**Surround-view demo rover: product brief**

**Who and why**
- Our service company fits and calibrates surround-view cameras on vehicles. Trainers need a hand-pushed model car with four live cameras to show the stitched view indoors, on a table.
- We build and repair it ourselves: 10 a year.

**What it must do**
- Carry cameras at front, rear, left and right; the side pair sits where door mirrors would.
- Lenses at least 120 mm above the table when level.
- Each camera aims by hand from 10° up to 50° down, and keeps its angle.
- Each camera stays within 1° in its mounting.
- A camera can be swapped with hand tools without undoing its aiming joint.

**Must fit**
- Our sealed camera: case 26 × 26 × 18.5 mm, corner radius 3.5 mm, lens head 18 mm across and 14.5 mm long, SMA jack, 34 g, 12 V, 1 W (4 W in all).
- Coaxial lead: 4.2 mm, bend radius at least 21 mm, FAKRA connection to the table equipment's tether.
- Wheels of 1:10 touring cars: 12 mm hexagon, 4 mm axle, 65 × 26 mm tyre.

**Size and mass**
- Within 450 × 280 × 180 mm at any camera angle, leads excluded.
- Under 1 kg without cables.
- 20 mm clear between the wheels, to pass over cables.
- Central opening of at least 80 × 75 mm for leads and a later processor.

**Loads**
- A hand leaning on the body between the axles: 50 N.
- A knock on a lens: 10 N from any side, nothing bent.
- A 10 N tug on a tether must not reach a camera.

**Look**
- Light-coloured body; leads told apart at a glance.

**Maker**
- General prototype workshop. No moulds or dies; one technician assembles.

# The design

## What the brief asks of the structure

Nothing is driven, so the work lies in three places: a light body with a large hole in it, four cameras held high on thin supports, and leads that must follow the cameras as they tilt.

The load cases are:

- 50 N on the body between the axles, at worst all on one side.
- 10 N on a lens. The support's weak direction decides.
- Head weight and lead stiffness at each aiming joint.

I start from the given tyre. A wheelbase of 208 mm and a track of 142 mm leave 143 mm between front and rear tyres. There the body widens to 137.5 mm to carry the side cameras. At the wheels it is 108 mm wide.

## Choices that shape the car

| Question | Chosen | Alternative | Why it loses |
|---|---|---|---|
| Body plate | 4 mm white acrylic, about 120 g | 2 mm aluminium, about 135 g | Heavier, and needs a coat to be light-coloured |
| Wheel supports | One beam per side, joining front and rear | Four separate brackets | The deck's necks beside the opening carry 38 MPa |
| Camera height | Steel struts, pivot at 97 mm | Pivot just above the deck | Lens only about 95 mm high; 120 is asked |
| Strut material | 2 mm steel | Printed ABS | About 7 mm thick for 15 MPa at the same hole |
| Aiming | One friction pivot | Ball joint | Frees two more angles, which calibration must then find |
| Camera seat | V, ledges and lip | Plain clamped pocket | Position rests on friction alone |

## A deck with a hole in the middle

The opening is 94 × 86 mm, with a step of 54 × 8 mm in its front edge. At its rear corners the deck narrows to two necks of 7 × 4 mm. With separate brackets, a hand pressing there gives 50 × 174/208 × 34 = 1,420 N·mm. Over two necks of 18.7 mm³ each that is 38 MPa, at corners of 1 mm radius. I won't ask that of acrylic.

So an aluminium beam runs under each rim, with a waist 4 mm thick and 8 mm deep. If one beam takes all 50 N at mid-span, 50 × 208/4 = 2,600 N·mm over 42.7 mm³ gives 61 MPa, with 0.8 mm of sag. The beam is about a hundred times stiffer than the neck beside it, so the neck carries almost nothing.

## Wheels that spin freely

Each beam end is a solid bracket 10 mm thick, with two M4 screws from above. It holds two flanged 4 × 8 × 3 bearings in one bore. The brass spacer between their inner rings is 0.1 mm over length, so the axle nut can't load the balls.

The stub axle turns with the wheel. With 52 N at one wheel, the journal's shoulder sees 52 × 16.4 = 853 N·mm, or 137 MPa at 3.99 mm diameter. The outboard bearing carries 52 × 26.2/8.3 = 164 N. That must be checked against its maker's static rating before release; if it is too much, the bearings must stand further apart. Fatigue at the shoulder's 0.1 mm radius, when the car is pushed along under a leaning hand, is also still to be worked out. Outboard come the 12 mm hexagon hub, rim, washer and lock nut.

## Camera supports and aiming

Each strut is an angle with its foot under the deck, standing in an open notch at the deck's edge. The worst knock runs along the pivot axis with the camera 15° up. The lens tip is then 141 mm above the table, and the first foot hole sees 10 × 96 = 960 N·mm. The 8 × 2 mm of steel beside the hole gives 5.33 mm³, so 180 MPa; normalised C45 yields at about 340.

An M4 screw clamps the head bracket's lug to the strut. With 430 N, 430 × 0.2 × 3.5 mm × 2 faces = 0.6 N·m. Head weight asks at most 0.74 N × 40 mm = 0.03 N·m; with the lead's stiffness I allow 0.17 N·m. Clamp force and friction are estimates, so this needs a test.

A 2 mm dowel in the strut runs in a notch of the lug and stops the tilt at 15° up and 60° down. That protects the lead. If friction is lost, a 10 N knock puts 10 × 47.7/6.25 = 76 N on the dowel.

## Seating a sealed camera

The case may not be opened, so it is held from outside. It drops over a 0.6 mm lip into a V that centres its lower corners, while two ledges under its flat side stop roll. An M5 set screw in the roof presses it down with about 100 N, finger-tight.

If the plastic creeps and the preload goes, 0.2 mm of play over the 19 mm flat width allows about 0.6° of yaw. The front housing has its seat 5 mm further back and uses the rear of its two roof holes.

## Pieces and processes

At 10 cars a year every piece we make comes from sheet, bar or a printer, so none needs a mould or die.

| Piece | Material | Process | What it asks of the shape |
|---|---|---|---|
| Deck | Acrylic | Laser; slots milled | Flat, all features through or scribed |
| Strut | Steel C45 | Laser, bend, ream, paint | One bend, 3 mm inside radius |
| Axle beam | Aluminium 6061-T6 | Mill | Both bearing seats in one set-up |
| Stub axle | Steel 11SMnPb30 | Turn from hexagon bar, plate | Both ends alike |
| Bearing spacer | Brass C360 | Turn | Ends faced to length |
| Wheel hub | Aluminium 6061-T6 | Saw and turn hexagon bar | Plain prism with a bore |
| Rim | PA12 | Powder printing | Free undercuts |
| Head bracket | Stainless 304 | Laser, bend | Two tabs from one edge |
| Housings | ABS | Filament printing | Front face down, 45° slopes |
| Cable holder | ABS | Filament printing | Printed on end |

Cameras, bearings, tyres, foam inserts, connectors, clips, ties, threaded inserts and fasteners are bought.

## Leads that follow the heads

Each lead arches from its camera down through the opening, with slack for full tilt. Sleeves mark them red (front), yellow (rear), white (left) and green (right). Three leads run under the tail on the left, where a saddle on an M5 bolt squeezes each by 0.4 mm. The left camera's lead runs on the other side, held by a clip and a tie. Couplers behind the tail let the tethers come off for transport.

## Assembly and service

1. Press in the dowels, slide the struts into their notches and bolt the feet. Stick on the clips.
2. Build bearings, axles and spacers into the beams, then screw the beams under the deck.
3. Glue the tyres to the rims; fit hubs and wheels.
4. Build the heads on the bench, hang them on the struts and screw on the plugs.
5. With heads fully down, lay the leads, bolt up the saddle and tie them.

To swap a camera, unscrew its plug, back off the set screw, lift the case over the lip and draw it out backward. The pivot stays tight.

## Verdict on the brief

| Target | Result |
|---|---|
| 450 × 280 × 180 mm | Met: 394 × 245 × 159 mm, at the worst tilt for each |
| Under 1 kg | Estimated at 750 to 860 g; to be weighed |
| Lens 120 mm high | Met: 135 mm |
| 10° up to 50° down | Met: 15° up, 60° down |
| Keeps its angle | To be tested |
| Camera within 1° | To be tested; about 0.6° of yaw without preload, with roll up to 0.8° estimated for a poor print |
| Camera swap | Met: the lip needs 0.6 mm of lift and the lens hole leaves 1 mm; the pivot isn't touched |
| Opening 80 × 75 mm | Met: 94 × 86 mm, shared with the leads |
| 20 mm clear | Met: 26 mm under the beams |
| 50 N on the body | Beam (61 MPa, yield about 240) and axle (137 MPa, yield about 400) hold by calculation with the car at rest; the bearing load is still to be checked against its rating, and axle fatigue to be worked out; the deck between the beams and its corners outside the beams are to be tested |
| 10 N knock | Missed by a free car: it tips sideways at 4 to 5 N and can land on a lens. Before release it needs its wheels out to the full 280 mm, lenses lowered to 120 mm and a weight of nearly 1 kg. Still to be worked out are a deck and beams that carry the wheels 56 mm further out on each side, side cameras that see past them, leads that keep their 21 mm bends under lower heads, and ballast that brings the car to between 945 g (10 × 126/136 = 9.3 N) and 1 kg. The model doesn't have these changes yet: it still has the 142 mm track, lenses at 135 mm and no added weight. Even then it tips at about 9.8 × 136/126 = 10.6 N (136 mm from the middle to the tread's edge, lens tip at 126 mm when 15° up), so a sideways push on the finished car must confirm it. If the car is held, strut (180 MPa, yield about 340) and head bracket (about 100 MPa, yield about 210) hold by calculation; the acrylic round the struts' screws is to be tested |
| 10 N tug; 21 mm bends at full tilt | To be tested |
| 12 V, 4 W | Met: four cameras at 1 W |
| Camera, lead and wheel interfaces; side cameras at the mirrors; colours | Met: 27 mm pocket for the 26 mm case, 20 mm hole for the 18 mm lens; SMA, 4.2 mm lead, FAKRA; 12 mm hexagon, 4 mm axle, 65 × 26 mm tyre; side pivots 59 mm behind the front axle; white deck, four sleeve colours |

Trade-offs I accept, except where marked open:

- A full hand's force on a camera bends its strut if the car is held.
- Pressing on the nose with more than about 18 N tips the car, because the deck overhangs the axle by 42 mm. Open: the trainers must be asked whether they will press there; if so, the front axle has to move forward.
- The bearings have only their shields against dust.
- The seat fits one camera case, so measure the delivered camera before printing.
- The left lead has no saddle. Open: its clip and tie aren't shown to hold a 10 N tug; if they slip, it needs a saddle of its own on the free M5 hole at the right of the tail.

design.py (build123d, millimetres) builds the pieces and their assembly, and ends with product, the parts list, where each made piece names the folder of its shop programs. Its other words: bodies: what moves as one, the first standing still; joins: how the copies of a body hold; joints: a tree, each at 0 in the pose drawn; stops: copies that meet at the end of a range; rolls: how it runs on the floor; cables: drawn only; order: each copy with the way it comes from, and how far; show: about six seconds of the product at work; along: threaded on before the wire is fixed; carries: the load of its use; yearly: how many are made in a year; spec: the ratings, loads, sizes and flows of such a product; tolerances: datums, sizes and fits that matter, by piece. Part 1 of 2:

FILE: design.py
"""Surround-view demo rover: a hand-pushed model car that carries four fisheye cameras on tilting heads."""
import math

from build123d import *


# ---- Wheels ----
TYRE_D, TYRE_W = 65, 26
TYRE_SHOULDER = 4
TYRE_WALL = 2.2
TREAD_DEPTH, TREAD_PITCHES, SIPE_W = 0.8, 64, 0.7
TREAD_GROOVES = (-6.2, -2.5, 2.5, 6.2)
WHEELBASE, TRACK = 208, 142
AXLE_Z = TYRE_D / 2
RIM_LIP_D, RIM_MOUTH_D, RIM_BORE_D, RIM_SEAT_D = 50, 47.5, 44, 47
RIM_LIP_W, BEAD_W, RIM_RIB_W = 1.5, 2.5, 1.3
RIM_WEB, RIM_BOSS_D, RIM_NUT_ROOM_D = 4.5, 18, 13
SPOKE_PAIRS, SPOKE_W, SPOKE_GAP, SPOKE_DEPTH = 8, 1.6, 2, 7
HUB_AF, HUB_L, HUB_BORE, HUB_PLAY, HUB_EDGE = 12, 7, 4.1, 0.3, 0.6  # 12 mm wheel hexagon of 1:10 cars
AXLE_D, AXLE_FIT, AXLE_END, AXLE_THREAD, AXLE_LEAD = 4, 0.01, 18.5, 7, 0.5  # both bearings sit on the plain journal
COLLAR_AF, COLLAR_L, COLLAR_STEP_D, COLLAR_STEP, COLLAR_EDGE = 8, 11, 5.6, 0.5, 0.4
BEARING_D, BEARING_W, BEARING_FLANGE_D, BEARING_FLANGE = 8, 3, 9.2, 0.6  # MF84ZZ
BEARING_CORNER_R = 0.1  # the least corner of an MF84ZZ's bore, and so the largest radius at the axle's shoulders
SEAT_D = BEARING_D + 0.02  # slip fit for retaining compound
BRACKET_T, BRACKET_W, BRACKET_SIDE, BRACKET_NOSE_R = 10, 25, 11, 6.5
BRACKET_X, BRACKET_PITCH = 49, 16
BEAM_T, BEAM_H, BEAM_TAPER, BEAM_BLEND = 4, 8, 25, 15  # the waist between two brackets, beside the window
BRACKET_TAP, SEAT_EDGE = 8.2, 0.3
SPACER_D, SPACER_BORE, END_PLAY = 5.8, 4.1, 0.1  # the spacer is long, so the nut cannot load the balls
SPACER_L = BRACKET_T + END_PLAY + 2 * BEARING_FLANGE - 2 * BEARING_W
SPACER_BELT_D, SPACER_END = 7.4, 1  # the belt keeps the spacer in line while the axle is out
SHIM_D, SHIM_T = 6, 1

# ---- Fasteners ----
M4_CLEAR, M4_CORE, M3_CLEAR, M5_CLEAR = 4.5, 3.3, 3.4, 5.5
WASHER_T, WAVE_T, M5_WASHER_T = 0.8, 0.5, 1  # wave washers pressed flat
M4_L, M5_L, NUT_AF, NUT_H = 12, 30, 7, 3.2
INSERT_D, INSERT_L, INSERT_HOLE_DEPTH = 4, 5, 6.3
DRILL_POINT = 118

# ---- Deck ----
DECK_T, DECK_TOP = 4, 50
DECK_UNDER = DECK_TOP - DECK_T
DECK_W, DECK_L, DECK_CORNER_Y, DECK_CORNER_R = 108, 290, 132, 1
WING_W, WING_L = 137.5, 140
NOSE_TAB_W, NOSE_TAB = 20, 1
WINDOW_W, WINDOW_Y = 94, (-15, 71)
WINDOW_STEP_W, WINDOW_STEP = 54, 8
PORT_W, PORT_L, PORT_Y = 16, 16, 102
SLOT_L, SLOT_W, SLOT_PITCH = 9, 1.5, 7.5
SLOT_ROW, SLOT_ROW_COUNT = (11.5, -72), 8
SLOT_PAIRS_ALONG = ((46, -50),)
SLOT_PAIRS_ACROSS = ((36.5, -96),)
SLOTS_ALONG, SLOTS_ACROSS = ((57, 23),), ((26, 81),)
SPARE_HOLES, SPARE_HOLE_D = ((43, -20),), 3
BOLT_X, BOLT_Y = 29, (-114, 121)
SEAM_W, SEAM_DEPTH = 0.2, 0.3

# ---- Struts and head brackets ----
STRUT_W, STRUT_T, STRUT_BEND_R, STRUT_PLAY = 12.5, 2, 3, 0.3
STRUT_HOLES, PIVOT_Z = (61.5, 77), 97
FOOT_HOLES = (11.5, 28)
FOOT_L, FOOT_CORNER_R = 37, 3
FOOT_Z = DECK_UNDER - STRUT_T
END_STRUT_Y, SIDE_STRUT_X, SIDE_STRUT_Y = 137, 62.5, -45
WEB_T, WEB_BEND_R, WEB_SPAN, WEB_Y, LUG_R, LUG_BLEND = 1.5, 1.5, (-17, 10.5), (4, 12), 7, 2
TAB_W, TAB_L, TAB_HOLE_X, TAB_CORNER_R = 9.5, 13.5, 9, 2
TABS = ((-1, 5.75), (1, -7))  # side, and place behind the pivot
TILT_UP, TILT_DOWN = 15, 60  # from level; the cables have slack for all of it
STOP_D, STOP_L, STOP_FIT, STOP_R = 2, 4, 0.02, 6.25  # a dowel in the strut, below the pivot and clear of its washer, ends the tilt both ways
NOTCH_R, NOTCH_CORNER_R = 4.2, 0.4  # the dowel runs in a notch of the lug
TILT = {"front": 24, "rear": 48, "left": 30, "right": 47}  # degrees down

# ---- Housing: x to the right and y up as seen from behind, z backward; the lens axis is x = y = 0 ----
HOUSING_W, HOUSING_H, HOUSING_D = 35, 44, 30
HOUSING_TOP_R, HOUSING_FOOT_R, HOUSING_EDGE = 5, 1.5, 1.3
FRONT_EDGE, FRONT_BLEND = 1, 2  # the round front edge starts at 45 degrees from the printer's bed
HOUSING_FLOOR_Y, HOUSING_FRONT = 15.5, 18  # above and ahead of the pivot
LENS_HEIGHT, FRONT_WALL, LENS_HOLE_D = 22.5, 3.6, 20
POCKET_W, POCKET_H, POCKET_R, POCKET_LEAD = 27, 29, 2.5, 0.5
LIP_H, LIP_LAND, LIP_LEAD, LIP_PLAY, LIP_LIFT = 0.6, 0.5, 1, 0.2, 0.8  # the module is lifted over a lip and drops in ahead of it
LEDGE_X = 7  # from here outward a ledge lies under each side of the module's flat underside and keeps it from rolling
SET_SCREW_Z, SET_SCREW_D, SET_SCREW_L, SPARE_SCREW_HOLE_D = (7, 23.5), 5, 8, 4.2
ROOF_INSERT_D, ROOF_INSERT_L = 6, 6  # the set screw's thread
DIMPLE_AT, DIMPLE_D, DIMPLE_DEPTH = (-7, 13.5), 2, 0.8
SETBACK = {"front": 5, "rear": 0, "left": 0, "right": 0}  # how far each module's seat lies back in its housing

# ---- Camera module, bought sealed, focused and tested: the same axes, z = 0 at the case's front face ----
BODY_W, BODY_L, BODY_R, BODY_EDGE = 26, 18.5, 3.5, 0.3
COVER_T, COVER_SEAM = 1.5, 0.2
COVER_SCREWS, COVER_SCREW_D, COVER_SCREW_H = ((9.5, 9.5), (9.5, -9.5), (-8.5, -2.5)), 3.8, 2.5
LENS_D, LENS_HEAD, LENS_DOME, GLASS_D = 18, 12, 2.5, 15.5
LENS_NECK_D, LENS_NECK = 12, 1
JACK_AT, JACK_NUT_AF, JACK_NUT_H = (-5, 4.5), 8, 2.5
JACK_D, JACK_L, JACK_THREAD, JACK_PITCH = 6.35, 9.5, 5, 25.4 / 36  # SMA bulkhead jack, 1/4-36 UNS
PLUG_D, PLUG_NUT, PLUG_L, FERRULE_D = 11, 10, 12.5, 5.6

# ---- Cables ----
CABLE_D, RUN_Z = 4.2, DECK_UNDER - 3.4
MARKER_D, MARKER_BEND_R = 5.4, 22
MARKER_BEND = {"front": 10, "rear": 26, "left": 26, "right": 28}
MARKER_L = {"front": 13, "rear": 13, "left": 16, "right": 12}
CLIP_X, CLIP_Y, CLIP_L, CLIP_PITCH, CLIP_MOUTH = (-31, 26), 76, 8, 4.4, 3.6
HOLDER_L, HOLDER_H, HOLDER_WALL, HOLDER_LANES = 12, 10, 1.4, (-39, -22.5, -17)
RAMP_L, RAMP_ANGLE, DIP_L = 5, 15, 11.5  # the outer groove falls away toward the tail, and its cable dips under the tie
CABLE_SQUEEZE = 0.4
CLAMPED_Z = DECK_UNDER - (CABLE_D - CABLE_SQUEEZE) / 2
TIES, TIE_W, TIE_T, TIE_SPAN, TIE_RING = ((-39, 130), (39, 130)), 2.5, 1, 9.1, 14
COUPLER_W, COUPLER_L = 9, 24  # FAKRA plug and jack, mated
# Where each camera's lead meets its tether, behind the tail: x, y, z and heading
COUPLERS = {"front": (-36, 163, 44, 10), "rear": (-15, 156, 44, 8), "left": (38, 153, 42.6, -14), "right": (-25, 158, 44, 6)}
ARCHES = {"front": ((-8, -75, 156), (-4, -29, 138), (-2, -15, 132), (1, 31, 106), (-4, 34, 91), (-23, 31, 67), (-33, 38, 55)),
          "rear": ((-9, 103, 150), (-9, 77, 140), (-11, 54, 127), (-14, 36, 108), (-16, 25, 80), (-17, 40, 50)),
          "left": ((-17, -48, 142), (1, -42, 133), (17, -33, 119), (28, -22, 99), (31, -2, 78), (34, 27, 58)),
          "right": ((28, -42, 146), (9, -33, 132), (-3, -24, 113), (-13, -11, 94), (-19, 10, 74), (-25, 38, 54))}
# The tether behind the tail, and where its plug lies on the table: x, y and heading.
TETHERS = {"front": ((-16, 227, 54), (23, 246, 57), (61, 260, 44), (79, 287, 21)),
           "rear": ((-5, 212, 45), (11, 242, 45), (31, 268, 37), (47, 294, 19)),
           "left": ((22, 211, 42), (18, 243, 37), (25, 272, 31), (36, 298, 17)),
           "right": ((-21, 220, 42), (1, 253, 44), (37, 272, 42), (76, 285, 29))}
TETHER_ENDS = {"front": (94, 320, 30), "rear": (60, 326, 20), "left": (40, 332, 15), "right": (108, 310, 40)}

LOW = (Align.CENTER, Align.CENTER, Align.MIN)
HIGH = (Align.CENTER, Align.CENTER, Align.MAX)


# ---- Shared features ----
def turned(points):
    """A body of revolution about z through (radius, z) points."""
    with BuildPart() as part:
        with BuildSketch(Plane.XZ):
            with BuildLine():
                Polyline(*points, close=True)
            make_face()
        revolve(axis=Axis.Z)
    return part.part


def ring(bore, outside, length):
    with BuildPart() as part:
        Cylinder(outside / 2, length, align=LOW)
        Hole(bore / 2)
    return part.part


def hexagon(across_flats, length, edge):
    """A hexagon bar on z = 0 with its corners turned off at both ends."""
    r, corner = across_flats / 2, across_flats / math.sqrt(3) + 0.01
    ends = turned([(0, 0), (r - 0.05, 0), (corner, edge), (corner, length - edge), (r - 0.05, length), (0, length)])
    with BuildPart() as part:
        with BuildSketch():
            RegularPolygon(r, 6, major_radius=False)
        extrude(amount=length)
        add(ends, mode=Mode.INTERSECT)
    return part.part


def tapped_hole(d, depth, core, core_depth):
    """The room of a blind tapped hole that goes down from z = 0."""
    point = core / 2 / math.tan(math.radians(DRILL_POINT / 2))
    return turned([(0, 0), (d / 2, 0), (d / 2, -depth), (core / 2, -depth), (core / 2, -core_depth), (0, -core_depth - point)])


def both_sides(places):
    return [(side * x, y) for x, y in places for side in (-1, 1)]


# ---- Chassis ----
# Each strut: where its upright stands, and the way that its foot points.
STRUTS = {"front": (0, -END_STRUT_Y, 0), "rear": (0, END_STRUT_Y, 0), "left": (-SIDE_STRUT_X, SIDE_STRUT_Y, 90), "right": (SIDE_STRUT_X, SIDE_STRUT_Y, 90)}
STRUT_AT = {name: Pos(x, y, FOOT_Z) * Rot(0, 0, way) * Pos(-STRUT_T / 2, 0, 0) for name, (x, y, way) in STRUTS.items()}
FOOT_SCREWS = [tuple((at * Pos(x, 0, 0)).position)[:2] for at in STRUT_AT.values() for x in FOOT_HOLES]
WHEELS = {"front left": (-1, -WHEELBASE / 2), "front right": (1, -WHEELBASE / 2), "rear left": (-1, WHEELBASE / 2), "rear right": (1, WHEELBASE / 2)}
BRACKET_SCREWS = [(side * BRACKET_X, y + way * BRACKET_PITCH / 2) for side, y in WHEELS.values() for way in (-1, 1)]
SEAM_Y, SEAM_L = SIDE_STRUT_Y - STRUT_T / 2, DECK_W - 2
# Slots for cable ties, by kind: length, direction and places
ALONG = both_sides([(x + k * SLOT_PITCH / 2, y) for x, y in SLOT_PAIRS_ALONG for k in (-1, 1)] + list(SLOTS_ALONG))
ACROSS = both_sides([(x, y + k * SLOT_PITCH / 2) for x, y in SLOT_PAIRS_ACROSS for k in (-1, 1)] + list(SLOTS_ACROSS))
ROW = [(SLOT_ROW[0] + (k - (SLOT_ROW_COUNT - 1) / 2) * SLOT_PITCH, SLOT_ROW[1]) for k in range(SLOT_ROW_COUNT)]
SLOTS = {"slot along": (SLOT_L, 90, ALONG + ROW), "slot across": (SLOT_L, 0, ACROSS), "tail slot": (TIE_W + SLOT_W, 0, list(TIES))}


def deck_plan():
    notch = STRUT_T + STRUT_BEND_R + 2 * STRUT_PLAY
    with BuildSketch() as plan:
        with BuildLine():
            for end in (-1, 1):
                ThreePointArc((-DECK_W / 2, end * DECK_CORNER_Y), (0, end * DECK_L / 2), (DECK_W / 2, end * DECK_CORNER_Y))
                Line((end * DECK_W / 2, -DECK_CORNER_Y), (end * DECK_W / 2, DECK_CORNER_Y))
        make_face()
        Rectangle(WING_W, WING_L)
        fillet([v for v in plan.vertices() if abs(v.X) > DECK_W / 2 - 1], DECK_CORNER_R)
        with Locations((0, -DECK_L / 2)):
            Rectangle(NOSE_TAB_W, 2 * NOSE_TAB)
        # Open notches for the struts
        for x, y, way in STRUTS.values():
            out = math.copysign(STRUT_W / 2 - STRUT_PLAY, x or y)
            with Locations((x + out, y + STRUT_BEND_R / 2) if way else (x + STRUT_BEND_R / 2, y + out)):
                Rectangle(notch, 2 * STRUT_W, rotation=way, mode=Mode.SUBTRACT)
        # Windows
        with Locations((0, sum(WINDOW_Y) / 2)):
            RectangleRounded(WINDOW_W, WINDOW_Y[1] - WINDOW_Y[0], DECK_CORNER_R, mode=Mode.SUBTRACT)
        with Locations((0, WINDOW_Y[0])):
            RectangleRounded(WINDOW_STEP_W, 2 * WINDOW_STEP, DECK_CORNER_R, mode=Mode.SUBTRACT)
        with Locations((0, -PORT_Y), (0, PORT_Y)):
            RectangleRounded(PORT_W, PORT_L, DECK_CORNER_R, mode=Mode.SUBTRACT)
        # Holes
        for places, d in ((FOOT_SCREWS + BRACKET_SCREWS, M4_CLEAR), (both_sides([(BOLT_X, y) for y in BOLT_Y]), M5_CLEAR), (both_sides(SPARE_HOLES), SPARE_HOLE_D)):
            with Locations(places):
                Circle(d / 2, mode=Mode.SUBTRACT)
    return plan.sketch


def make_deck():
    plan = deck_plan()
    with BuildPart() as deck:
        extrude(plan, amount=DECK_T, dir=(0, 0, 1))
        with BuildSketch():
            for length, direction, places in SLOTS.values():
                with Locations(places):
                    SlotOverall(length, SLOT_W, rotation=direction)
        extrude(amount=DECK_T, mode=Mode.SUBTRACT)
        with Locations((0, SEAM_Y, DECK_T)):  # scribed line between the side struts
            Box(SEAM_L, SEAM_W, SEAM_DEPTH, align=HIGH, mode=Mode.SUBTRACT)
    return deck.part


def angle_section(t, r, leg, foot):
    """A bent angle with its outer corner at the origin, the leg along +y and the foot along +x."""
    with BuildSketch() as section:
        Polygon((0, 0), (foot, 0), (foot, t), (t, t), (t, leg), (0, leg), align=None)
        fillet([v for v in section.vertices() if (round(v.X, 3), round(v.Y, 3)) == (t, t)], r)
        fillet([v for v in section.vertices() if (round(v.X, 3), round(v.Y, 3)) == (0, 0)], r + t)
    return section.sketch


def make_strut():
    pivot = PIVOT_Z - FOOT_Z
    section = Plane.XZ * angle_section(STRUT_T, STRUT_BEND_R, pivot, FOOT_L)
    with BuildPart() as strut:
        extrude(section, amount=STRUT_W / 2, both=True)
        fillet(strut.edges().filter_by(Axis.Z).group_by(Axis.X)[-1], FOOT_CORNER_R)
        with BuildSketch(Plane.YZ), Locations((0, pivot)):
            Circle(STRUT_W / 2)
        extrude(amount=STRUT_T)
        with BuildSketch(Plane.YZ), Locations([(0, z - FOOT_Z) for z in (*STRUT_HOLES, PIVOT_Z)]):
            Circle(M4_CLEAR / 2)
        extrude(amount=STRUT_T, mode=Mode.SUBTRACT)
        with Locations(Plane.YZ.offset(STRUT_T) * Pos(0, pivot - STOP_R)):
            Hole((STOP_D - STOP_FIT) / 2, STRUT_T)
        with Locations([(x, 0, STRUT_T) for x in FOOT_HOLES]):
            Hole(M4_CLEAR / 2, STRUT_T)
    return strut.part


BRACKET_TOP = DECK_UNDER - AXLE_Z
BRACKET_DRILL = BRACKET_TAP + 1.5
BEAM_SEATS = [(end * WHEELBASE / 2, 0) for end in (-1, 1)]
BEAM_SCREWS = [x + way * BRACKET_PITCH / 2 for x, _ in BEAM_SEATS for way in (-1, 1)]
WAIST_L = WHEELBASE - BRACKET_W


def on_nose(corner, turn):
    """Where a flank from that corner, measured from the axle, meets the round nose."""
    angle = math.atan2(corner.Y, corner.X) + turn * math.acos(BRACKET_NOSE_R / corner.length)
    return Vector(BRACKET_NOSE_R * math.cos(angle), BRACKET_NOSE_R * math.sin(angle))


def beam_outline():
    """Straight under the deck, with a round nose about each axle: x along the car, y up from the axles."""
    axle, waist = Vector(WHEELBASE / 2, 0), BRACKET_TOP - BEAM_H
    corner, root = Vector(BRACKET_W / 2, BRACKET_TOP - BRACKET_SIDE), Vector(-BEAM_TAPER, waist)
    outer, inner = axle + on_nose(corner, -1), axle + on_nose(root, 1)
    with BuildSketch() as outline:
        with BuildLine():
            Polyline(outer, axle + corner, (axle.X + corner.X, BRACKET_TOP), (0, BRACKET_TOP), (0, waist), axle + root, inner)
            ThreePointArc(inner, (axle.X, -BRACKET_NOSE_R), outer)
        make_face()
        for place, radius in ((corner, 3), (root, BEAM_BLEND)):
            fillet(outline.vertices().sort_by_distance(axle + place)[0], radius)
        mirror(about=Plane.YZ)
    return outline.sketch


def make_axle_beam():
    """The front and rear axle brackets of one side in one piece, so that the deck's narrow rims beside the window carry no bending. z runs inward."""
    outline, hole = beam_outline(), tapped_hole(4, BRACKET_TAP, M4_CORE, BRACKET_DRILL)
    with BuildPart() as beam:
        extrude(outline, amount=BRACKET_T, dir=(0, 0, 1))
        with Locations((0, 0, BEAM_T)):
            Box(WAIST_L, 2 * BRACKET_TOP, BRACKET_T, align=LOW, mode=Mode.SUBTRACT)
        with Locations(*BEAM_SEATS):
            Hole(SEAT_D / 2)  # one seat for both bearings of a wheel
        chamfer([e for e in beam.edges().filter_by(GeomType.CIRCLE) if abs(e.radius - SEAT_D / 2) < 0.01], SEAT_EDGE)
        with Locations([Pos(x, BRACKET_TOP, BRACKET_T / 2) * Rot(-90, 0, 0) for x in BEAM_SCREWS]):
            add(hole, mode=Mode.SUBTRACT)
    return beam.part


# ---- Wheel: z runs outward along the axle ----
def make_stub_axle():
    """Alike at both ends: one journal takes the bearings, the other the hub and wheel."""
    r, half, lead = (AXLE_D - AXLE_FIT) / 2, COLLAR_L / 2, AXLE_LEAD
    tip, thread = half + AXLE_END, half + AXLE_END - AXLE_THREAD
    end = [(COLLAR_STEP_D / 2, half), (r, half), (r, thread), (AXLE_D / 2, thread), (AXLE_D / 2, tip - lead), (AXLE_D / 2 - lead, tip), (0, tip)]
    shaft = turned([(x, -z) for x, z in end[::-1]] + end)
    collar = hexagon(COLLAR_AF, COLLAR_L - 2 * COLLAR_STEP, COLLAR_EDGE)
    with BuildPart() as axle:
        add(shaft)
        fillet([e for e in axle.edges().filter_by(GeomType.CIRCLE).filter_by_position(Axis.Z, -half - 0.01, half + 0.01) if abs(e.radius - r) < 0.01], BEARING_CORNER_R)
        with Locations((0, 0, COLLAR_STEP - half)):
            add(collar)
    return axle.part


def make_wheel_hub():
    """The wheel is not driven, so the nut's grip alone turns hub and axle with it."""
    blank = hexagon(HUB_AF, HUB_L, HUB_EDGE)
    with BuildPart() as hub:
        add(blank)
        Hole(HUB_BORE / 2)
    return hub.part


def make_bearing_spacer():
    with BuildPart() as spacer:
        Cylinder(SPACER_D / 2, SPACER_L, align=LOW)
        with Locations((0, 0, SPACER_L / 2)):
            Cylinder(SPACER_BELT_D / 2, SPACER_L - 2 * SPACER_END)
        Hole(SPACER_BORE / 2)
    return spacer.part


def make_bearing_inner():  # balls and cage are left out
    blank = ring(AXLE_D, 5.4, BEARING_W)
    with BuildPart() as inner:
        add(blank)
        fillet([e for e in inner.edges().filter_by(GeomType.CIRCLE) if abs(e.radius - AXLE_D / 2) < 0.01], BEARING_CORNER_R)
    return inner.part


def make_bearing_outer():
    """Outer ring with its flange on z = 0 and its two shields."""
    r, flange = BEARING_D / 2, BEARING_FLANGE_D / 2
    return turned([(2.75, 0.2), (3.55, 0.2), (3.55, 0), (flange, 0), (flange, BEARING_FLANGE), (r, BEARING_FLANGE), (r, BEARING_W - 0.15),
                   (r - 0.15, BEARING_W), (3.55, BEARING_W), (3.55, BEARING_W - 0.2), (2.75, BEARING_W - 0.2)])


BEARING_OUT = BRACKET_X + BRACKET_T / 2 + BEARING_FLANGE
BEARING_IN = BEARING_OUT - SPACER_L - 2 * BEARING_W
HUB_X = BEARING_OUT + COLLAR_L
WEB_Z = HUB_X + HUB_L - TRACK / 2  # from the wheel's middle
BEAD_OUT = TYRE_W / 2 - RIM_LIP_W
BEAD_IN = BEAD_OUT - BEAD_W


def make_rim():
    face, lip, seat = TYRE_W / 2, RIM_LIP_D / 2, RIM_SEAT_D / 2
    half = [(seat, BEAD_IN - RIM_RIB_W), (lip, BEAD_IN - RIM_RIB_W), (lip, BEAD_IN), (seat, BEAD_IN), (seat, BEAD_OUT), (lip, BEAD_OUT), (lip, face),
            (RIM_MOUTH_D / 2, face), (RIM_BORE_D / 2, BEAD_OUT - 0.5)]
    barrel = turned(half + [(r, -z) for r, z in half[::-1]])
    socket, spoke_top = WEB_Z - HUB_L + 2, face - 2
    with BuildPart() as rim:
        add(barrel)
        with BuildSketch(Plane.XY.offset(spoke_top)):  # twin spokes
            with PolarLocations((RIM_BORE_D / 2 + 0.5) / 2, SPOKE_PAIRS), GridLocations(0, SPOKE_W + SPOKE_GAP, 1, 2):
                Rectangle(RIM_BORE_D / 2 + 0.5, SPOKE_W)
        extrude(amount=-SPOKE_DEPTH)
        with Locations((0, 0, socket)):
            Cylinder(RIM_BOSS_D / 2, spoke_top - socket, align=LOW)
        with BuildSketch(Plane.XY.offset(socket)):
            RegularPolygon((HUB_AF + HUB_PLAY) / 2, 6, major_radius=False)
        extrude(amount=WEB_Z - socket, mode=Mode.SUBTRACT)
        chamfer(rim.faces().filter_by(Plane.XY).filter_by_position(Axis.Z, socket - 0.01, socket + 0.01)[0].inner_wires()[0].edges(), 0.4)
        with Locations((0, 0, spoke_top)):
            CounterBoreHole((AXLE_D + HUB_PLAY) / 2, RIM_NUT_ROOM_D / 2, spoke_top - WEB_Z - RIM_WEB)
    return rim.part


def make_tyre():
    r, face, lip, seat = TYRE_D / 2, TYRE_W / 2, RIM_LIP_D / 2, RIM_SEAT_D / 2
    inner, floor = face - TYRE_WALL, r - TREAD_DEPTH
    half = [(r, face), (lip + 1.5, face), (lip, face - 0.6), (lip, BEAD_OUT), (seat, BEAD_OUT), (seat, BEAD_IN), (lip + 0.5, BEAD_IN), (lip + 2, inner),
            (r - TYRE_WALL - 2, inner), (r - TYRE_WALL, inner - 2)]
    with BuildPart() as sipes:  # one pitch of the tread
        with BuildSketch(Plane.YZ.offset(floor)):
            for side in (-1, 1):
                for path in ([(0, TREAD_GROOVES[2]), (2.6, TREAD_GROOVES[3])], [(1, TREAD_GROOVES[3] + 0.9), (-1, 9), (-1, face)]):
                    points = [(t - SIPE_W / 2, side * z) for t, z in path] + [(t + SIPE_W / 2, side * z) for t, z in path[::-1]]
                    Polygon(*points[::-side], align=None)
        extrude(amount=2, dir=(1, 0, 0))
    with BuildPart() as notch:
        with BuildSketch(Plane.YZ.offset(floor)):
            Rectangle(SIPE_W, 2.4, rotation=25)
        extrude(amount=2)
    with BuildPart() as tyre:
        with BuildSketch(Plane.XZ) as section:
            with BuildLine():
                Polyline(*half, *[(x, -z) for x, z in half[::-1]], close=True)
            make_face()
            fillet(section.vertices().group_by(Axis.X)[-1], TYRE_SHOULDER)
            with Locations([(r, z) for z in TREAD_GROOVES]):
                Rectangle(2 * TREAD_DEPTH + 0.4, SIPE_W, mode=Mode.SUBTRACT)
        revolve(axis=Axis.Z)
        with PolarLocations(0, TREAD_PITCHES, start_angle=1):
            add(sipes.part, mode=Mode.SUBTRACT)
        with PolarLocations(0, TREAD_PITCHES // 2, start_angle=3):
            add(notch.part, mode=Mode.SUBTRACT)
    return tyre.part


def make_foam_insert():
    half, seat, top = BEAD_IN - RIM_RIB_W, RIM_SEAT_D / 2, TYRE_D / 2 - TYRE_WALL
    return turned([(seat, -half), (top, -half), (top, half), (seat, half)])


# ---- Camera head ----
def notch_outline():
    """What the stop dowel sweeps in the lug, open at the rim."""
    ends = [Rot(0, 0, -tilt) * Pos(side * STOP_D / 2, 0) for tilt, side in ((TILT_DOWN, -1), (-TILT_UP, 1))]
    near, far = ([(end * Pos(0, -reach)).position for end in ends] for reach in (0, 2 * LUG_R))
    with BuildSketch() as outline:
        Polygon(*near[::-1], *far, align=None)
        Circle(NOTCH_R, mode=Mode.SUBTRACT)
        fillet(outline.vertices().sort_by_distance((0, 0))[:2], NOTCH_CORNER_R)
    return outline.sketch


def web_outline():
    """The head bracket's web about the pivot: x backward, y up."""
    notch = notch_outline()
    with BuildSketch() as outline:
        with Locations((sum(WEB_SPAN) / 2, sum(WEB_Y) / 2)):
            Rectangle(WEB_SPAN[1] - WEB_SPAN[0], WEB_Y[1] - WEB_Y[0])
        fillet(outline.vertices(), 0.6)
        Circle(LUG_R)
        fillet([v for v in outline.vertices() if abs(math.hypot(v.X, v.Y) - LUG_R) < 0.01 and abs(v.Y - WEB_Y[0]) < 0.01], LUG_BLEND)
        add(notch, mode=Mode.SUBTRACT)
        fillet([v for v in outline.vertices() if abs(math.hypot(v.X, v.Y) - LUG_R) < 0.01 and v.Y < 0 and notch.distance_to(v) < 0.01], NOTCH_CORNER_R)
        Circle(M4_CLEAR / 2, mode=Mode.SUBTRACT)
    return outline.sketch


def make_head_bracket():
    """About the pivot, which is x. Two staggered tabs, bent to opposite sides, carry the housing."""
    web = Plane.ZY * web_outline()
    section = angle_section(WEB_T, WEB_BEND_R, HOUSING_FLOOR_Y - WEB_Y[0] - 1, TAB_L + WEB_T / 2)
    tabs = [Plane((-side * WEB_T / 2, HOUSING_FLOOR_Y, z), x_dir=(side, 0, 0), z_dir=(0, 0, -side)) * section for side, z in TABS]
    with BuildPart() as bracket:
        extrude(web, amount=WEB_T / 2, both=True)
        for tab in tabs:
            extrude(tab, amount=TAB_W / 2, both=True)
        fillet([e for e in bracket.edges().filter_by(Axis.Y) if abs(e.center().X) > TAB_L - 0.01], TAB_CORNER_R)
        with Locations([Pos(side * TAB_HOLE_X, HOUSING_FLOOR_Y, z) * Rot(-90, 0, 0) for side, z in TABS]):
            Hole(M3_CLEAR / 2, WEB_T)
    return bracket.part


HOUSING_TOP = HOUSING_H - LENS_HEIGHT
POCKET_TOP = POCKET_H / 2
VEE = BODY_W - BODY_R * (2 - math.sqrt(2))  # the point of the V that the module's lower corners lie in, below the lens axis


def clamp_z(setback):
    """The hole in the roof that takes the set screw."""
    return SET_SCREW_Z[setback > 0]


def seated_housing(setback):
    """The set screw presses the module down into a V and onto two ledges, between the front wall and a lip: it is located by shape, not by friction."""
    seat = FRONT_WALL + setback
    lip, crest = seat + BODY_L + LIP_PLAY, LIP_H - BODY_W / 2
    lip_end = lip + LIP_H + LIP_LAND
    on_roof = lambda x, z: Pos(x, HOUSING_TOP, z) * Rot(-90, 0, 0)
    with BuildPart() as housing:
        with BuildSketch() as outline:
            with Locations((0, HOUSING_H / 2 - LENS_HEIGHT)):
                Rectangle(HOUSING_W, HOUSING_H)
            fillet(outline.vertices().group_by(Axis.Y)[-1], HOUSING_TOP_R)
            fillet(outline.vertices().group_by(Axis.Y)[0], HOUSING_FOOT_R)
        extrude(amount=HOUSING_D)
        fillet(housing.edges().group_by(Axis.Z)[-1], HOUSING_EDGE)
        chamfer(housing.edges().group_by(Axis.Z)[0], FRONT_EDGE)
        fillet(housing.edges().filter_by_position(Axis.Z, FRONT_EDGE - 0.01, FRONT_EDGE + 0.01), FRONT_BLEND)
        with BuildSketch(Plane.XY.offset(seat)):
            RectangleRounded(POCKET_W, POCKET_H, POCKET_R)
        extrude(amount=HOUSING_D, mode=Mode.SUBTRACT)
        chamfer(housing.faces().sort_by(Axis.Z)[-1].inner_wires()[0].edges(), POCKET_LEAD)
        with BuildSketch(Plane.XY.offset(seat)):  # the two flanks of the V, each with its ledge
            Polygon((LEDGE_X, -POCKET_TOP), (POCKET_W / 2, -POCKET_TOP), (POCKET_W / 2, POCKET_W / 2 - VEE), (VEE - BODY_W / 2, -BODY_W / 2), (LEDGE_X, -BODY_W / 2), align=None)
            mirror(about=Plane.YZ)
        extrude(amount=lip_end - seat, dir=(0, 0, 1))
        with BuildSketch(Plane.YZ):  # the lip: its slopes lead the module in and out, and print without support
            Polygon((-POCKET_TOP, lip + BODY_W / 2 - POCKET_TOP), (crest, lip + LIP_H), (crest, lip_end), (-POCKET_TOP, lip_end + LIP_LEAD), align=None)
        extrude(amount=POCKET_W / 2, both=True)
        with Locations((0, 0, seat)):
            Hole(LENS_HOLE_D / 2, seat)
        for z in SET_SCREW_Z:
            with Locations(on_roof(0, z)):
                Hole((ROOF_INSERT_D if z == clamp_z(setback) else SPARE_SCREW_HOLE_D) / 2, HOUSING_TOP - POCKET_TOP)
        with Locations(on_roof(*DIMPLE_AT)):
            Hole(DIMPLE_D / 2, DIMPLE_DEPTH)
        with Locations([Pos(side * TAB_HOLE_X, -LENS_HEIGHT, HOUSING_FRONT + z) * Rot(90, 0, 0) for side, z in TABS]):
            Hole(INSERT_D / 2, INSERT_HOLE_DEPTH)
    return housing.part


def make_housing():
    return seated_housing(SETBACK["rear"])


def make_front_housing():
    return seated_housing(SETBACK["front"])


def make_cable_holder():
    """A saddle under the tail: the M5 bolt, which is z, draws it up and squeezes three cables against the deck."""
    lanes = [x + BOLT_X for x in HOLDER_LANES]
    left, right = lanes[0] - CABLE_D / 2 - HOLDER_WALL, lanes[-1] + CABLE_D / 2 + HOLDER_WALL
    with BuildPart() as holder:
        with BuildSketch(Plane.XZ):
            with Locations(((left + right) / 2, -HOLDER_H / 2)):
                Rectangle(right - left, HOLDER_H)
            with Locations([(x, 0) for x in lanes]):
                SlotOverall(2 * (CABLE_D - CABLE_SQUEEZE), CABLE_D, rotation=90, mode=Mode.SUBTRACT)
        extrude(amount=HOLDER_L / 2, both=True)
        with BuildSketch(Plane.XZ.offset(RAMP_L - HOLDER_L / 2)), Locations((lanes[0], 0)):
            SlotOverall(2 * (CABLE_D - CABLE_SQUEEZE), CABLE_D, rotation=90)
        extrude(amount=HOLDER_L / 2, dir=(0, 1, -math.tan(math.radians(RAMP_ANGLE))), mode=Mode.SUBTRACT)
        Hole(M5_CLEAR / 2)
    return holder.part


# ---- Bought parts ----
def make_camera_module():
    """The case with its rear cover and three cap screws."""
    with BuildPart() as case:
        with BuildSketch():
            RectangleRounded(BODY_W, BODY_W, BODY_R)
        extrude(amount=BODY_L)
        chamfer(case.edges().group_by(Axis.Z)[0], BODY_EDGE)
        with BuildSketch(Plane.XY.offset(BODY_L - COVER_T)):  # the cover's seam
            RectangleRounded(BODY_W, BODY_W, BODY_R)
            offset(amount=-COVER_SEAM, mode=Mode.SUBTRACT)
        extrude(amount=-COVER_SEAM, mode=Mode.SUBTRACT)
        with Locations([(x, y, BODY_L) for x, y in COVER_SCREWS]):
            Cylinder(COVER_SCREW_D / 2, COVER_SCREW_H, align=LOW)
        fillet(case.edges().group_by(Axis.Z)[-1], BODY_EDGE)
        with BuildSketch(Plane.XY.offset(BODY_L + COVER_SCREW_H)), Locations(*COVER_SCREWS):
            RegularPolygon(0.75, 6, major_radius=False)
        extrude(amount=-1.3, mode=Mode.SUBTRACT)
    return case.part


def make_coax_jack():
    """What stands out of the camera's cover, which is z = 0. Its bulkhead nut leads the cable's loads into the case."""
    nut = hexagon(JACK_NUT_AF, JACK_NUT_H, 0.4)
    with BuildPart() as jack:
        add(nut)
        Cylinder(JACK_D / 2, JACK_L, align=LOW)
        chamfer(jack.edges().group_by(Axis.Z)[-1], 0.4)
        with Locations((0, 0, JACK_L)):
            Hole(2.3, 2)
    return jack.part


def make_coax_plug():
    r, ferrule = PLUG_D / 2, FERRULE_D / 2
    return turned([(0, JACK_THREAD), (JACK_D / 2, JACK_THREAD), (JACK_D / 2, 0), (r - 0.5, 0), (r, 0.5), (r, 6), (r - 0.5, 6.2), (r - 0.5, 7), (r, 7.2),
                   (r, PLUG_NUT - 0.8), (r - 0.8, PLUG_NUT), (ferrule + 0.6, PLUG_NUT), (ferrule, PLUG_NUT + 1), (ferrule, PLUG_L), (0, PLUG_L)])


def make_lens_barrel():
    """It stands on the case's front face, z = 0. The steps that carry the elements are seen through the front one."""
    r, glass, neck = LENS_D / 2, GLASS_D / 2, LENS_NECK_D / 2
    with BuildPart() as barrel:
        with BuildSketch(Plane.XZ) as section:
            with BuildLine():
                Polyline((neck, 0), (1.5, 0), (1.5, 5 - LENS_HEAD), (3, 5 - LENS_HEAD), (3, 3.5 - LENS_HEAD), (4.5, 3.5 - LENS_HEAD), (4.5, 2.5 - LENS_HEAD),
                         (6, 2.5 - LENS_HEAD), (6, 1 - LENS_HEAD), (glass, 1 - LENS_HEAD), (glass, -LENS_HEAD), (r, -LENS_HEAD), (r, -2 * LENS_NECK),
                         (r - LENS_NECK, -LENS_NECK), (neck, -LENS_NECK), close=True)
            make_face()
            fillet(section.vertices().group_by(Axis.X)[-1].sort_by(Axis.Y)[0], 1)
        revolve(axis=Axis.Z)
    return barrel.part


def make_lens_front():
    with BuildPart() as glass:
        with BuildSketch(Plane.XZ):
            with BuildLine():
                Polyline((0, -LENS_HEAD - LENS_DOME), (0, -LENS_HEAD - 1), (4, 1 - LENS_HEAD), (GLASS_D / 2, 1 - LENS_HEAD), (GLASS_D / 2, -LENS_HEAD))
                TangentArc((0, -LENS_HEAD - LENS_DOME), (GLASS_D / 2, -LENS_HEAD), tangent=(1, 0))
            make_face()
        revolve(axis=Axis.Z)
    return glass.part


def make_cable_coupler():
    """Along y from the camera's side, with its latch on top."""
    with BuildPart() as coupler:
        with BuildSketch(Plane.XZ):
            RectangleRounded(COUPLER_W, COUPLER_W, 1.5)
        extrude(amount=-COUPLER_L)
        chamfer(coupler.edges().filter_by(Plane.XZ), 0.5)
        with BuildSketch(Plane.YZ), Locations((COUPLER_L / 2, COUPLER_W / 2)):
            Polygon((-7, 0), (6, 0), (6, 2.2), (3, 2.2), align=None)
        extrude(amount=COUPLER_W / 4, both=True)
    return coupler.part


def make_cable_clip():
    with BuildPart() as clip:
        Box(3 * CLIP_PITCH + 2.4, CLIP_L, DECK_UNDER - RUN_Z + CLIP_PITCH / 2 + 1, align=HIGH)
        with BuildSketch(Plane.XZ), Locations((0, RUN_Z - DECK_UNDER)):
            SlotOverall(3 * CLIP_PITCH, CLIP_PITCH)
            Rectangle(CLIP_MOUTH, CLIP_L, align=(Align.CENTER, Align.MAX))
        extrude(amount=CLIP_L, both=True, mode=Mode.SUBTRACT)
    return clip.part


def make_cable_tie():
    """One loop through its slot and round the deck's edge, the other round the cable; z = 0 is the deck's underside."""
    run = RUN_Z - DECK_UNDER
    with BuildPart() as tie:
        with BuildSketch(Plane.YZ), Locations((SLOT_W / 2 + TIE_SPAN / 2 - 0.4, DECK_T / 2)):
            RectangleRounded(TIE_SPAN - 0.8 + 2 * TIE_T, DECK_T + 2 * TIE_T, TIE_T)
            Rectangle(TIE_SPAN - 0.8, DECK_T, mode=Mode.SUBTRACT)
        extrude(amount=TIE_W / 2, both=True)
        with Locations((0, TIE_RING - 1.5, 1.2)):
            Box(4.4, 5.4, 4)
        with BuildSketch(Plane.XZ.offset(-TIE_RING)), Locations((0, run)):
            Circle(CABLE_D / 2 + TIE_T)
            Circle(CABLE_D / 2, mode=Mode.SUBTRACT)
        extrude(amount=TIE_W / 2, both=True)
    return tie.part


def shank(d, length):
    return [(d / 2, 0), (d / 2, 0.12 * d - length), (0.38 * d, -length), (0, -length)]


def make_pan_screw(d, length, head_d, head_h):
    with BuildPart() as screw:
        with BuildSketch(Plane.XZ):
            with BuildLine():
                Polyline((head_d / 2, 0.45 * head_h), (head_d / 2, 0), *shank(d, length), (0, head_h), (0.3 * head_d, head_h))
                RadiusArc((0.3 * head_d, head_h), (head_d / 2, 0.45 * head_h), 0.35 * head_d)
            make_face()
        revolve(axis=Axis.Z)
        for plane in (Plane.XZ, Plane.YZ):  # cross recess
            with BuildSketch(plane):
                Polygon((-0.12 * d, 0.3 * head_h), (0.12 * d, 0.3 * head_h), (0.55 * d, head_h), (-0.55 * d, head_h), align=None)
            extrude(amount=0.11 * d, both=True, mode=Mode.SUBTRACT)
    return screw.part


def with_socket(blank, top, across_flats, depth):
    with BuildPart() as screw:
        add(blank)
        with BuildSketch(Plane.XY.offset(top)):
            RegularPolygon(across_flats / 2, 6, major_radius=False)
        extrude(amount=-depth, mode=Mode.SUBTRACT)
    return screw.part


def make_set_screw():
    return with_socket(turned([(0, 0), *shank(SET_SCREW_D, SET_SCREW_L)]), 0, 2.5, 3)


def make_insert(d, outside, length):
    return turned([(d / 2, 0), (outside / 2, 0), (outside / 2, -length), (d / 2, -length)])


def make_stop_pin():
    with BuildPart() as pin:
        Cylinder(STOP_D / 2, STOP_L, align=LOW)
        chamfer(pin.edges().filter_by(GeomType.CIRCLE), 0.2)
    return pin.part


def make_holder_bolt():
    head, stem = hexagon(8, 3.5, 0.4), turned([(0, 0), *shank(5, M5_L)])
    with BuildPart() as bolt:
        add(head)
        add(stem)
    return bolt.part


def make_nut(d, across_flats, height, collar=0):
    blank = hexagon(across_flats, height, 0.4)
    with BuildPart() as nut:
        add(blank)
        if collar:
            with Locations((0, 0, height)):
                Cone(3.3, 2.8, collar, align=LOW)
        Hole(d / 2)
    return nut.part

# ---- Places ----
WHEEL_AT = [Location(Plane((0, y, AXLE_Z), x_dir=(0, side, 0), z_dir=(side, 0, 0))) for side, y in WHEELS.values()]
BEAM_AT = [Location(Plane((side * (BRACKET_X + BRACKET_T / 2), 0, AXLE_Z), x_dir=(0, -side, 0), z_dir=(-side, 0, 0))) for side in (-1, 1)]
FLIP = Rot(180, 0, 0)
# Each head: the way it looks (0 is rearward), the side of its web on which the strut lies, and the side of the pivot screw's head.
HEADS = {"front": (180, -1, 1), "rear": (0, 1, -1), "left": (90, -1, 1), "right": (-90, -1, 1)}
PIVOT_AT = {name: Pos(*STRUTS[name][:2], PIVOT_Z) * Rot(0, 0, way) * Pos(-strut * (STRUT_T + WEB_T) / 2, 0, 0) for name, (way, strut, _) in HEADS.items()}
HEAD_AT = {name: at * Rot(90 - TILT[name], 0, 0) for name, at in PIVOT_AT.items()}
HOUSING_AT = {name: at * Pos(0, HOUSING_FLOOR_Y + LENS_HEIGHT, -HOUSING_FRONT) for name, at in HEAD_AT.items()}
MODULE_AT = {name: at * Pos(0, 0, FRONT_WALL + SETBACK[name]) for name, at in HOUSING_AT.items()}
PLUG_AT = {name: at * Pos(*JACK_AT, BODY_L + JACK_L - JACK_THREAD) for name, at in MODULE_AT.items()}
# The middle of each clamped pair, with z toward the screw's head
CLAMP_AT = [PIVOT_AT[name] * Pos(strut * STRUT_T / 2, 0, 0) * Rot(0, 90 * head, 0) for name, (_, strut, head) in HEADS.items()]
GRIP = (STRUT_T + WEB_T) / 2
SET_SCREW_AT = [at * Pos(0, 0, clamp_z(SETBACK[name])) * Rot(-90, 0, 0) for name, at in HOUSING_AT.items()]
# Each stop dowel is flush with its strut's free face, with z toward the lug
STOP_AT = [PIVOT_AT[name] * Pos(strut * (STRUT_T + WEB_T / 2), 0, -STOP_R) * Rot(0, -90 * strut, 0) for name, (_, strut, _) in HEADS.items()]
TAB_AT = [at * Pos(side * TAB_HOLE_X, HOUSING_FLOOR_Y, z) * Rot(90, 0, 0) for at in HEAD_AT.values() for side, z in TABS]
BOLT_AT = Pos(-BOLT_X, BOLT_Y[1], 0)
# The cable sags a little as it leaves its plug; the marker sits where it runs straight again.
MARKER_AT = {name: at * Pos(0, -MARKER_BEND_R, PLUG_L) * Rot(MARKER_BEND[name], 0, 0) * Pos(0, MARKER_BEND_R, 0) for name, at in PLUG_AT.items()}
COUPLER_AT = {name: Pos(x, y, z) * Rot(0, 0, -way) for name, (x, y, z, way) in COUPLERS.items()}
END_PLUG_AT = {name: Pos(x, y, PLUG_D / 2) * Rot(0, 0, -way) * Rot(90, 0, 0) * Pos(0, 0, -PLUG_L) for name, (x, y, way) in TETHER_ENDS.items()}

if __name__ == "__main__":
    strut, axle_beam, head_bracket, housing = make_strut(), make_axle_beam(), make_head_bracket(), make_housing()
    stub_axle, hub, rim, tyre, foam = make_stub_axle(), make_wheel_hub(), make_rim(), make_tyre(), make_foam_insert()
    inner, outer, spacer, shim = make_bearing_inner(), make_bearing_outer(), make_bearing_spacer(), ring(AXLE_D + 0.1, SHIM_D, SHIM_T)
    camera, barrel, glass, jack, plug = make_camera_module(), make_lens_barrel(), make_lens_front(), make_coax_jack(), make_coax_plug()
    m4_screw, m3_screw, set_screw, stop_pin = make_pan_screw(4, M4_L, 8, 3.1), make_pan_screw(3, 6, 5.6, 2.4), make_set_screw(), make_stop_pin()
    nut, lock_nut, washer, wave = make_nut(4, NUT_AF, NUT_H), make_nut(4, NUT_AF, NUT_H, 1.8), ring(4.3, 9, WASHER_T), ring(4.3, 9, WAVE_T)
    insert, roof_insert = make_insert(3, INSERT_D, INSERT_L), make_insert(SET_SCREW_D, ROOF_INSERT_D, ROOF_INSERT_L)
    clip, tie, coupler = make_cable_clip(), make_cable_tie(), make_cable_coupler()
    markers = {name: ring(CABLE_D, MARKER_D, length) for name, length in MARKER_L.items()}
    modules = list(MODULE_AT.values())
    bearings = [at * place for at in WHEEL_AT for place in (Pos(0, 0, BEARING_IN), Pos(0, 0, BEARING_OUT) * FLIP)]
    assembly = Compound(children=[
        Pos(0, 0, DECK_UNDER) * make_deck(),  # Deck-1
        *[at * strut for at in STRUT_AT.values()],  # Strut
        *[at * stop_pin for at in STOP_AT],  # Stop pin
        *[Pos(x, y, DECK_TOP) * washer for x, y in FOOT_SCREWS],  # Washer
        *[Pos(x, y, DECK_TOP + WASHER_T) * wave for x, y in FOOT_SCREWS],  # Spring washer
        *[Pos(x, y, DECK_TOP + WASHER_T + WAVE_T) * m4_screw for x, y in FOOT_SCREWS],  # Screw
        *[Pos(x, y, FOOT_Z) * FLIP * nut for x, y in FOOT_SCREWS],  # Nut
        *[at * axle_beam for at in BEAM_AT],  # Axle beam
        *[Pos(x, y, DECK_TOP) * washer for x, y in BRACKET_SCREWS],  # Washer
        *[Pos(x, y, DECK_TOP + WASHER_T) * wave for x, y in BRACKET_SCREWS],  # Spring washer
        *[Pos(x, y, DECK_TOP + WASHER_T + WAVE_T) * m4_screw for x, y in BRACKET_SCREWS],  # Screw
        *[at * outer for at in bearings],  # Bearing outer ring
        *[at * inner for at in bearings],  # Bearing inner ring
        *[at * Pos(0, 0, BEARING_IN + BEARING_W) * spacer for at in WHEEL_AT],  # Bearing spacer
        *[at * Pos(0, 0, BEARING_OUT + COLLAR_L / 2) * stub_axle for at in WHEEL_AT],  # Stub axle
        *[at * Pos(0, 0, BEARING_IN - SHIM_T) * shim for at in WHEEL_AT],  # Shim
        *[at * Pos(0, 0, BEARING_IN - SHIM_T) * FLIP * lock_nut for at in WHEEL_AT],  # Lock nut
        *[at * Pos(0, 0, HUB_X) * hub for at in WHEEL_AT],  # Wheel hub
        *[at * Pos(0, 0, TRACK / 2) * rim for at in WHEEL_AT],  # Rim
        *[at * Pos(0, 0, TRACK / 2) * foam for at in WHEEL_AT],  # Foam insert
        *[Pos(side * TRACK / 2, y, AXLE_Z) * Rot(0, -90, 0) * tyre for side, y in WHEELS.values()],  # Tyre
        *[at * Pos(0, 0, HUB_X + HUB_L + RIM_WEB) * washer for at in WHEEL_AT],  # Washer
        *[at * Pos(0, 0, HUB_X + HUB_L + RIM_WEB + WASHER_T) * lock_nut for at in WHEEL_AT],  # Lock nut
        *[at * head_bracket for at in HEAD_AT.values()],  # Head bracket
        *[at * Pos(0, 0, GRIP) * washer for at in CLAMP_AT],  # Washer
        *[at * Pos(0, 0, GRIP + WASHER_T) * m4_screw for at in CLAMP_AT],  # Screw
        *[at * FLIP * Pos(0, 0, GRIP) * washer for at in CLAMP_AT],  # Washer
        *[at * FLIP * Pos(0, 0, GRIP + WASHER_T) * wave for at in CLAMP_AT],  # Spring washer
        *[at * FLIP * Pos(0, 0, GRIP + WASHER_T + WAVE_T) * lock_nut for at in CLAMP_AT],  # Lock nut
        HOUSING_AT["front"] * make_front_housing(),  # Front housing-1
        *[HOUSING_AT[name] * housing for name in ("rear", "left", "right")],  # Housing
        *[at * insert for at in TAB_AT],  # Insert
        *[at * Pos(0, 0, WEB_T) * m3_screw for at in TAB_AT],  # Housing screw
        *[at * Pos(0, 0, HOUSING_TOP) * roof_insert for at in SET_SCREW_AT],  # Roof insert
        *[at * Pos(0, 0, BODY_W / 2 + SET_SCREW_L) * set_screw for at in SET_SCREW_AT],  # Set screw
        *[at * camera for at in modules],  # Camera module
        *[at * barrel for at in modules],  # Lens barrel
        *[at * glass for at in modules],  # Lens front element
        *[at * Pos(*JACK_AT, BODY_L) * jack for at in modules],  # Coax jack
        *[at * plug for at in PLUG_AT.values()],  # Coax plug
        *[at * plug for at in END_PLUG_AT.values()],  # Coax plug
        MARKER_AT["front"] * markers["front"],  # Red cable marker-1
        MARKER_AT["rear"] * markers["rear"],  # Yellow cable marker-1
        MARKER_AT["left"] * markers["left"],  # White cable marker-1
        MARKER_AT["right"] * markers["right"],  # Green cable marker-1
        *[at * coupler for at in COUPLER_AT.values()],  # Cable coupler
        *[Pos(x, CLIP_Y, DECK_UNDER) * clip for x in CLIP_X],  # Cable clip
        *[Pos(x, y, DECK_UNDER) * tie for x, y in TIES],  # Cable tie
        BOLT_AT * Pos(0, 0, DECK_UNDER) * make_cable_holder(),  # Cable holder-1
        BOLT_AT * Pos(0, 0, DECK_UNDER - HOLDER_H) * FLIP * make_holder_bolt(),  # Holder bolt-1
        BOLT_AT * Pos(0, 0, DECK_TOP) * ring(5.3, 10, M5_WASHER_T),  # Holder washer-1
        BOLT_AT * Pos(0, 0, DECK_TOP + M5_WASHER_T) * ring(5.3, 10, WAVE_T),  # Holder spring washer-1
        BOLT_AT * Pos(0, 0, DECK_TOP + M5_WASHER_T + WAVE_T) * make_nut(5, 8, 4.7),  # Holder nut-1
    ])


def made(folder, material, finish, **more):
    return {"folder": folder, "material": material, "finish": finish, **more}


def bought(name, material, finish, grams, **more):
    return {"bought": name, "material": material, "finish": finish, "grams": grams, **more}


def thread(male, d, pitch, start, end):
    return {"male": male, "d": d, "pitch": pitch, "from": list(start), "to": list(end)}


def each(name, k, count=1, first=0):
    """The copies of a piece that belong to corner or head k."""
    return [f"{name}-{first + k * count + i + 1}" for i in range(count)]


def way(at, x=0, y=0, z=1):
    return [round(c, 5) for c in (at * Pos(x, y, z)).position - at.position]


def spot(at, x=0, y=0, z=0):
    return [round(c, 3) for c in (at * Pos(x, y, z)).position]


def put(copies, direction=None, travel=20):
    return {"put": copies, "from": direction, "travel": travel} if direction else {"put": copies}


UP, DOWN, BACK = [0, 0, 1], [0, 0, -1], [0, 1, 0]
# Washers, screws and nuts are numbered: strut feet, axle beams, wheels, heads.
FEET, BRACKETS = len(FOOT_SCREWS), len(BRACKET_SCREWS)
MARKERS = {"front": "Red cable marker-1", "rear": "Yellow cable marker-1", "left": "White cable marker-1", "right": "Green cable marker-1"}
HOUSINGS = dict(zip(HEADS, ["Front housing-1", *each("Housing", 0, 3)]))
bodies, joins, joints, stops, order, cables = {"frame": ["Deck-1"]}, [], [], [], [], []

order.append(put(["Deck-1"]))
for k, name in enumerate(STRUTS):  # the dowel is pressed in on the bench; the strut slides into its notch from the edge
    order += [{"group": f"{name} strut", "steps": [put([f"Strut-{k + 1}"]), put([f"Stop pin-{k + 1}"], way(STOP_AT[k]), 5)]},
              put([f"@{name} strut"], way(PIVOT_AT[name], 0, 1, 0))]
order += [put(each("Washer", 0, FEET), UP, 5), put(each("Spring washer", 0, FEET), UP, 5),
          put(each("Screw", 0, FEET), UP), put(each("Nut", 0, FEET), DOWN, 10), put(each("Cable clip", 0, 2), DOWN, 10)]
joins += [[clip, "Deck-1", "glue"] for clip in each("Cable clip", 0, 2)] + [[tie, "Deck-1", "tie"] for tie in each("Cable tie", 0, 2)]  # the clips are self-adhesive

beam_steps, wheel_steps = {side: [put([f"Axle beam-{k + 1}"])] for k, side in enumerate((-1, 1))}, []
for k, (name, at) in enumerate(zip(WHEELS, WHEEL_AT)):
    one = lambda piece: f"{piece}-{k + 1}"
    side, out, inward = WHEELS[name][0], way(at), way(at, z=-1)
    outers, inners = each("Bearing outer ring", k, 2), each("Bearing inner ring", k, 2)
    wheel_washer, wheel_nut = each("Washer", k, first=FEET + BRACKETS), each("Lock nut", k, first=4)
    bodies[f"{name} wheel"] = [*map(one, ("Stub axle", "Bearing spacer", "Shim", "Lock nut", "Wheel hub", "Rim", "Foam insert", "Tyre")), *inners, *wheel_washer, *wheel_nut]
    joints.append({"name": f"{name} wheel", "type": "hinge", "on": "frame", "moves": f"{name} wheel", "at": spot(at, z=BRACKET_X), "axis": [1, 0, 0]})
    joins += [[outer, f"Axle beam-{k % 2 + 1}", "glue"] for outer in outers]  # retaining compound, left to set with the outboard flange seated and the nut tight
    joins.append([one("Tyre"), one("Rim"), "glue"])
    # The axle goes in first, and guides the spacer and the inboard bearing.
    beam_steps[side] += [put([outers[1], inners[1]], out, 8), put([one("Stub axle")], out, 22), put([one("Bearing spacer")], inward, 17), put([outers[0], inners[0]], inward, 12),
                         put([one("Shim")], inward, 10), put([one("Lock nut")], inward, 10)]
    wheel_steps += [put([one("Wheel hub")], out),
                    {"group": f"{name} wheel", "steps": [put([one("Rim")]), put([one("Foam insert")], out, 25), put([one("Tyre")], out, 30)]},
                    put([f"@{name} wheel"], out, 30), put(wheel_washer, out, 12), put(wheel_nut, out, 12)]
for name, steps in zip(("left beam", "right beam"), beam_steps.values()):
    order += [{"group": name, "steps": steps}, put([f"@{name}"], DOWN)]
order += [put(each("Washer", 0, BRACKETS, FEET), UP, 5), put(each("Spring washer", 0, BRACKETS, FEET), UP, 5), put(each("Screw", 0, BRACKETS, FEET), UP), *wheel_steps]

for k, name in enumerate(HEADS):
    one = lambda piece: f"{piece}-{k + 1}"
    module, head, clamp = MODULE_AT[name], HEAD_AT[name], CLAMP_AT[k]
    back, top, under, screw_side, nut_side = way(module), way(head, 0, 1, 0), way(head, 0, -1, 0), way(clamp), way(clamp, z=-1)
    camera_parts, inserts = [*map(one, ("Camera module", "Lens barrel", "Lens front element", "Coax jack"))], each("Insert", k, 2)
    bodies[f"{name} head"] = [HOUSINGS[name], *map(one, ("Head bracket", "Roof insert", "Set screw", "Coax plug")), *camera_parts, *inserts, *each("Housing screw", k, 2), MARKERS[name]]
    limits = [-TILT_UP - TILT[name], TILT_DOWN - TILT[name]]
    joints.append({"name": f"{name} tilt", "type": "hinge", "on": "frame", "moves": f"{name} head", "at": spot(head), "axis": way(head, -1, 0, 0), "range": limits,
                   "holds_by": [one("Head bracket"), one("Strut")]})  # the lock nut is set so that the head turns at about 0.6 N m
    stops += [{"joint": f"{name} tilt", "at": end, "between": [one("Head bracket"), one("Stop pin")]} for end in limits]
    joins.append([one("Stop pin"), one("Strut"), "press"])
    joins += [[insert, HOUSINGS[name], "press"] for insert in (*inserts, one("Roof insert"))]  # knurled, and melted in with a hot tip
    order += [{"group": f"{name} head", "steps": [
                  put([HOUSINGS[name]]), put(inserts, under, 8), put([one("Roof insert")], top, 8), put([one("Head bracket")], under, 8), put(each("Housing screw", k, 2), under, 10),
                  {"put": camera_parts, "path": [[LIP_LIFT * c for c in top], [45 * c for c in back]]}, put([one("Set screw")], top, 10)]},
              put([f"@{name} head"], top, 25), put(each("Washer", k, first=FEET + BRACKETS + 4), screw_side, 5), put(each("Screw", k, first=FEET + BRACKETS), screw_side, 16),
              put(each("Washer", k, first=FEET + BRACKETS + 8), nut_side, 8), put(each("Spring washer", k, first=FEET + BRACKETS), nut_side, 8),
              put(each("Lock nut", k, first=8), nut_side, 10), put([one("Coax plug")], back, 15), put([MARKERS[name]], way(MARKER_AT[name]), 5)]
# The cables are laid last. Leads and tethers come ready made, with their markers and plugs on them
order += [put(["Cable holder-1"], DOWN, 10), put(["Holder bolt-1"], DOWN, M5_L + 1), put(["Holder washer-1"], UP), put(["Holder spring washer-1"], UP), put(["Holder nut-1"], UP),
          {"put": each("Cable tie", 0, 2), "in_place": "tied"}, put(each("Cable coupler", 0, 4), DOWN, 10), put(each("Coax plug", 0, 4, 4), UP, 10)]


def flowing(before, points, after):
    """Points of a free span, each with the direction in which the cable runs through it."""
    line = [Vector(p) for p in (before, *points, after)]
    return [["frame", list(b), [round(c, 3) for c in ((b - a).normalized() * (c - b).length + (c - b).normalized() * (b - a).length).normalized()]]
            for a, b, c in zip(line, line[1:], line[2:])]


def held(x, y, length, z=RUN_Z):
    """A straight run through a clip, holder or tie under the deck."""
    return [["frame", [x, y + end * length / 2, z], BACK] for end in (-1, 1)]


def dip(x, y):
    """An S-bend from the holder's grip down to the level of the ties."""
    slope = [round(c, 3) for c in Vector(0, DIP_L / 2, RUN_Z - CLAMPED_Z).normalized()]
    return [["frame", [x, y + DIP_L / 2, (CLAMPED_Z + RUN_Z) / 2], slope], ["frame", [x, y + DIP_L, RUN_Z], BACK]]


HOLDER_Y = BOLT_Y[1]
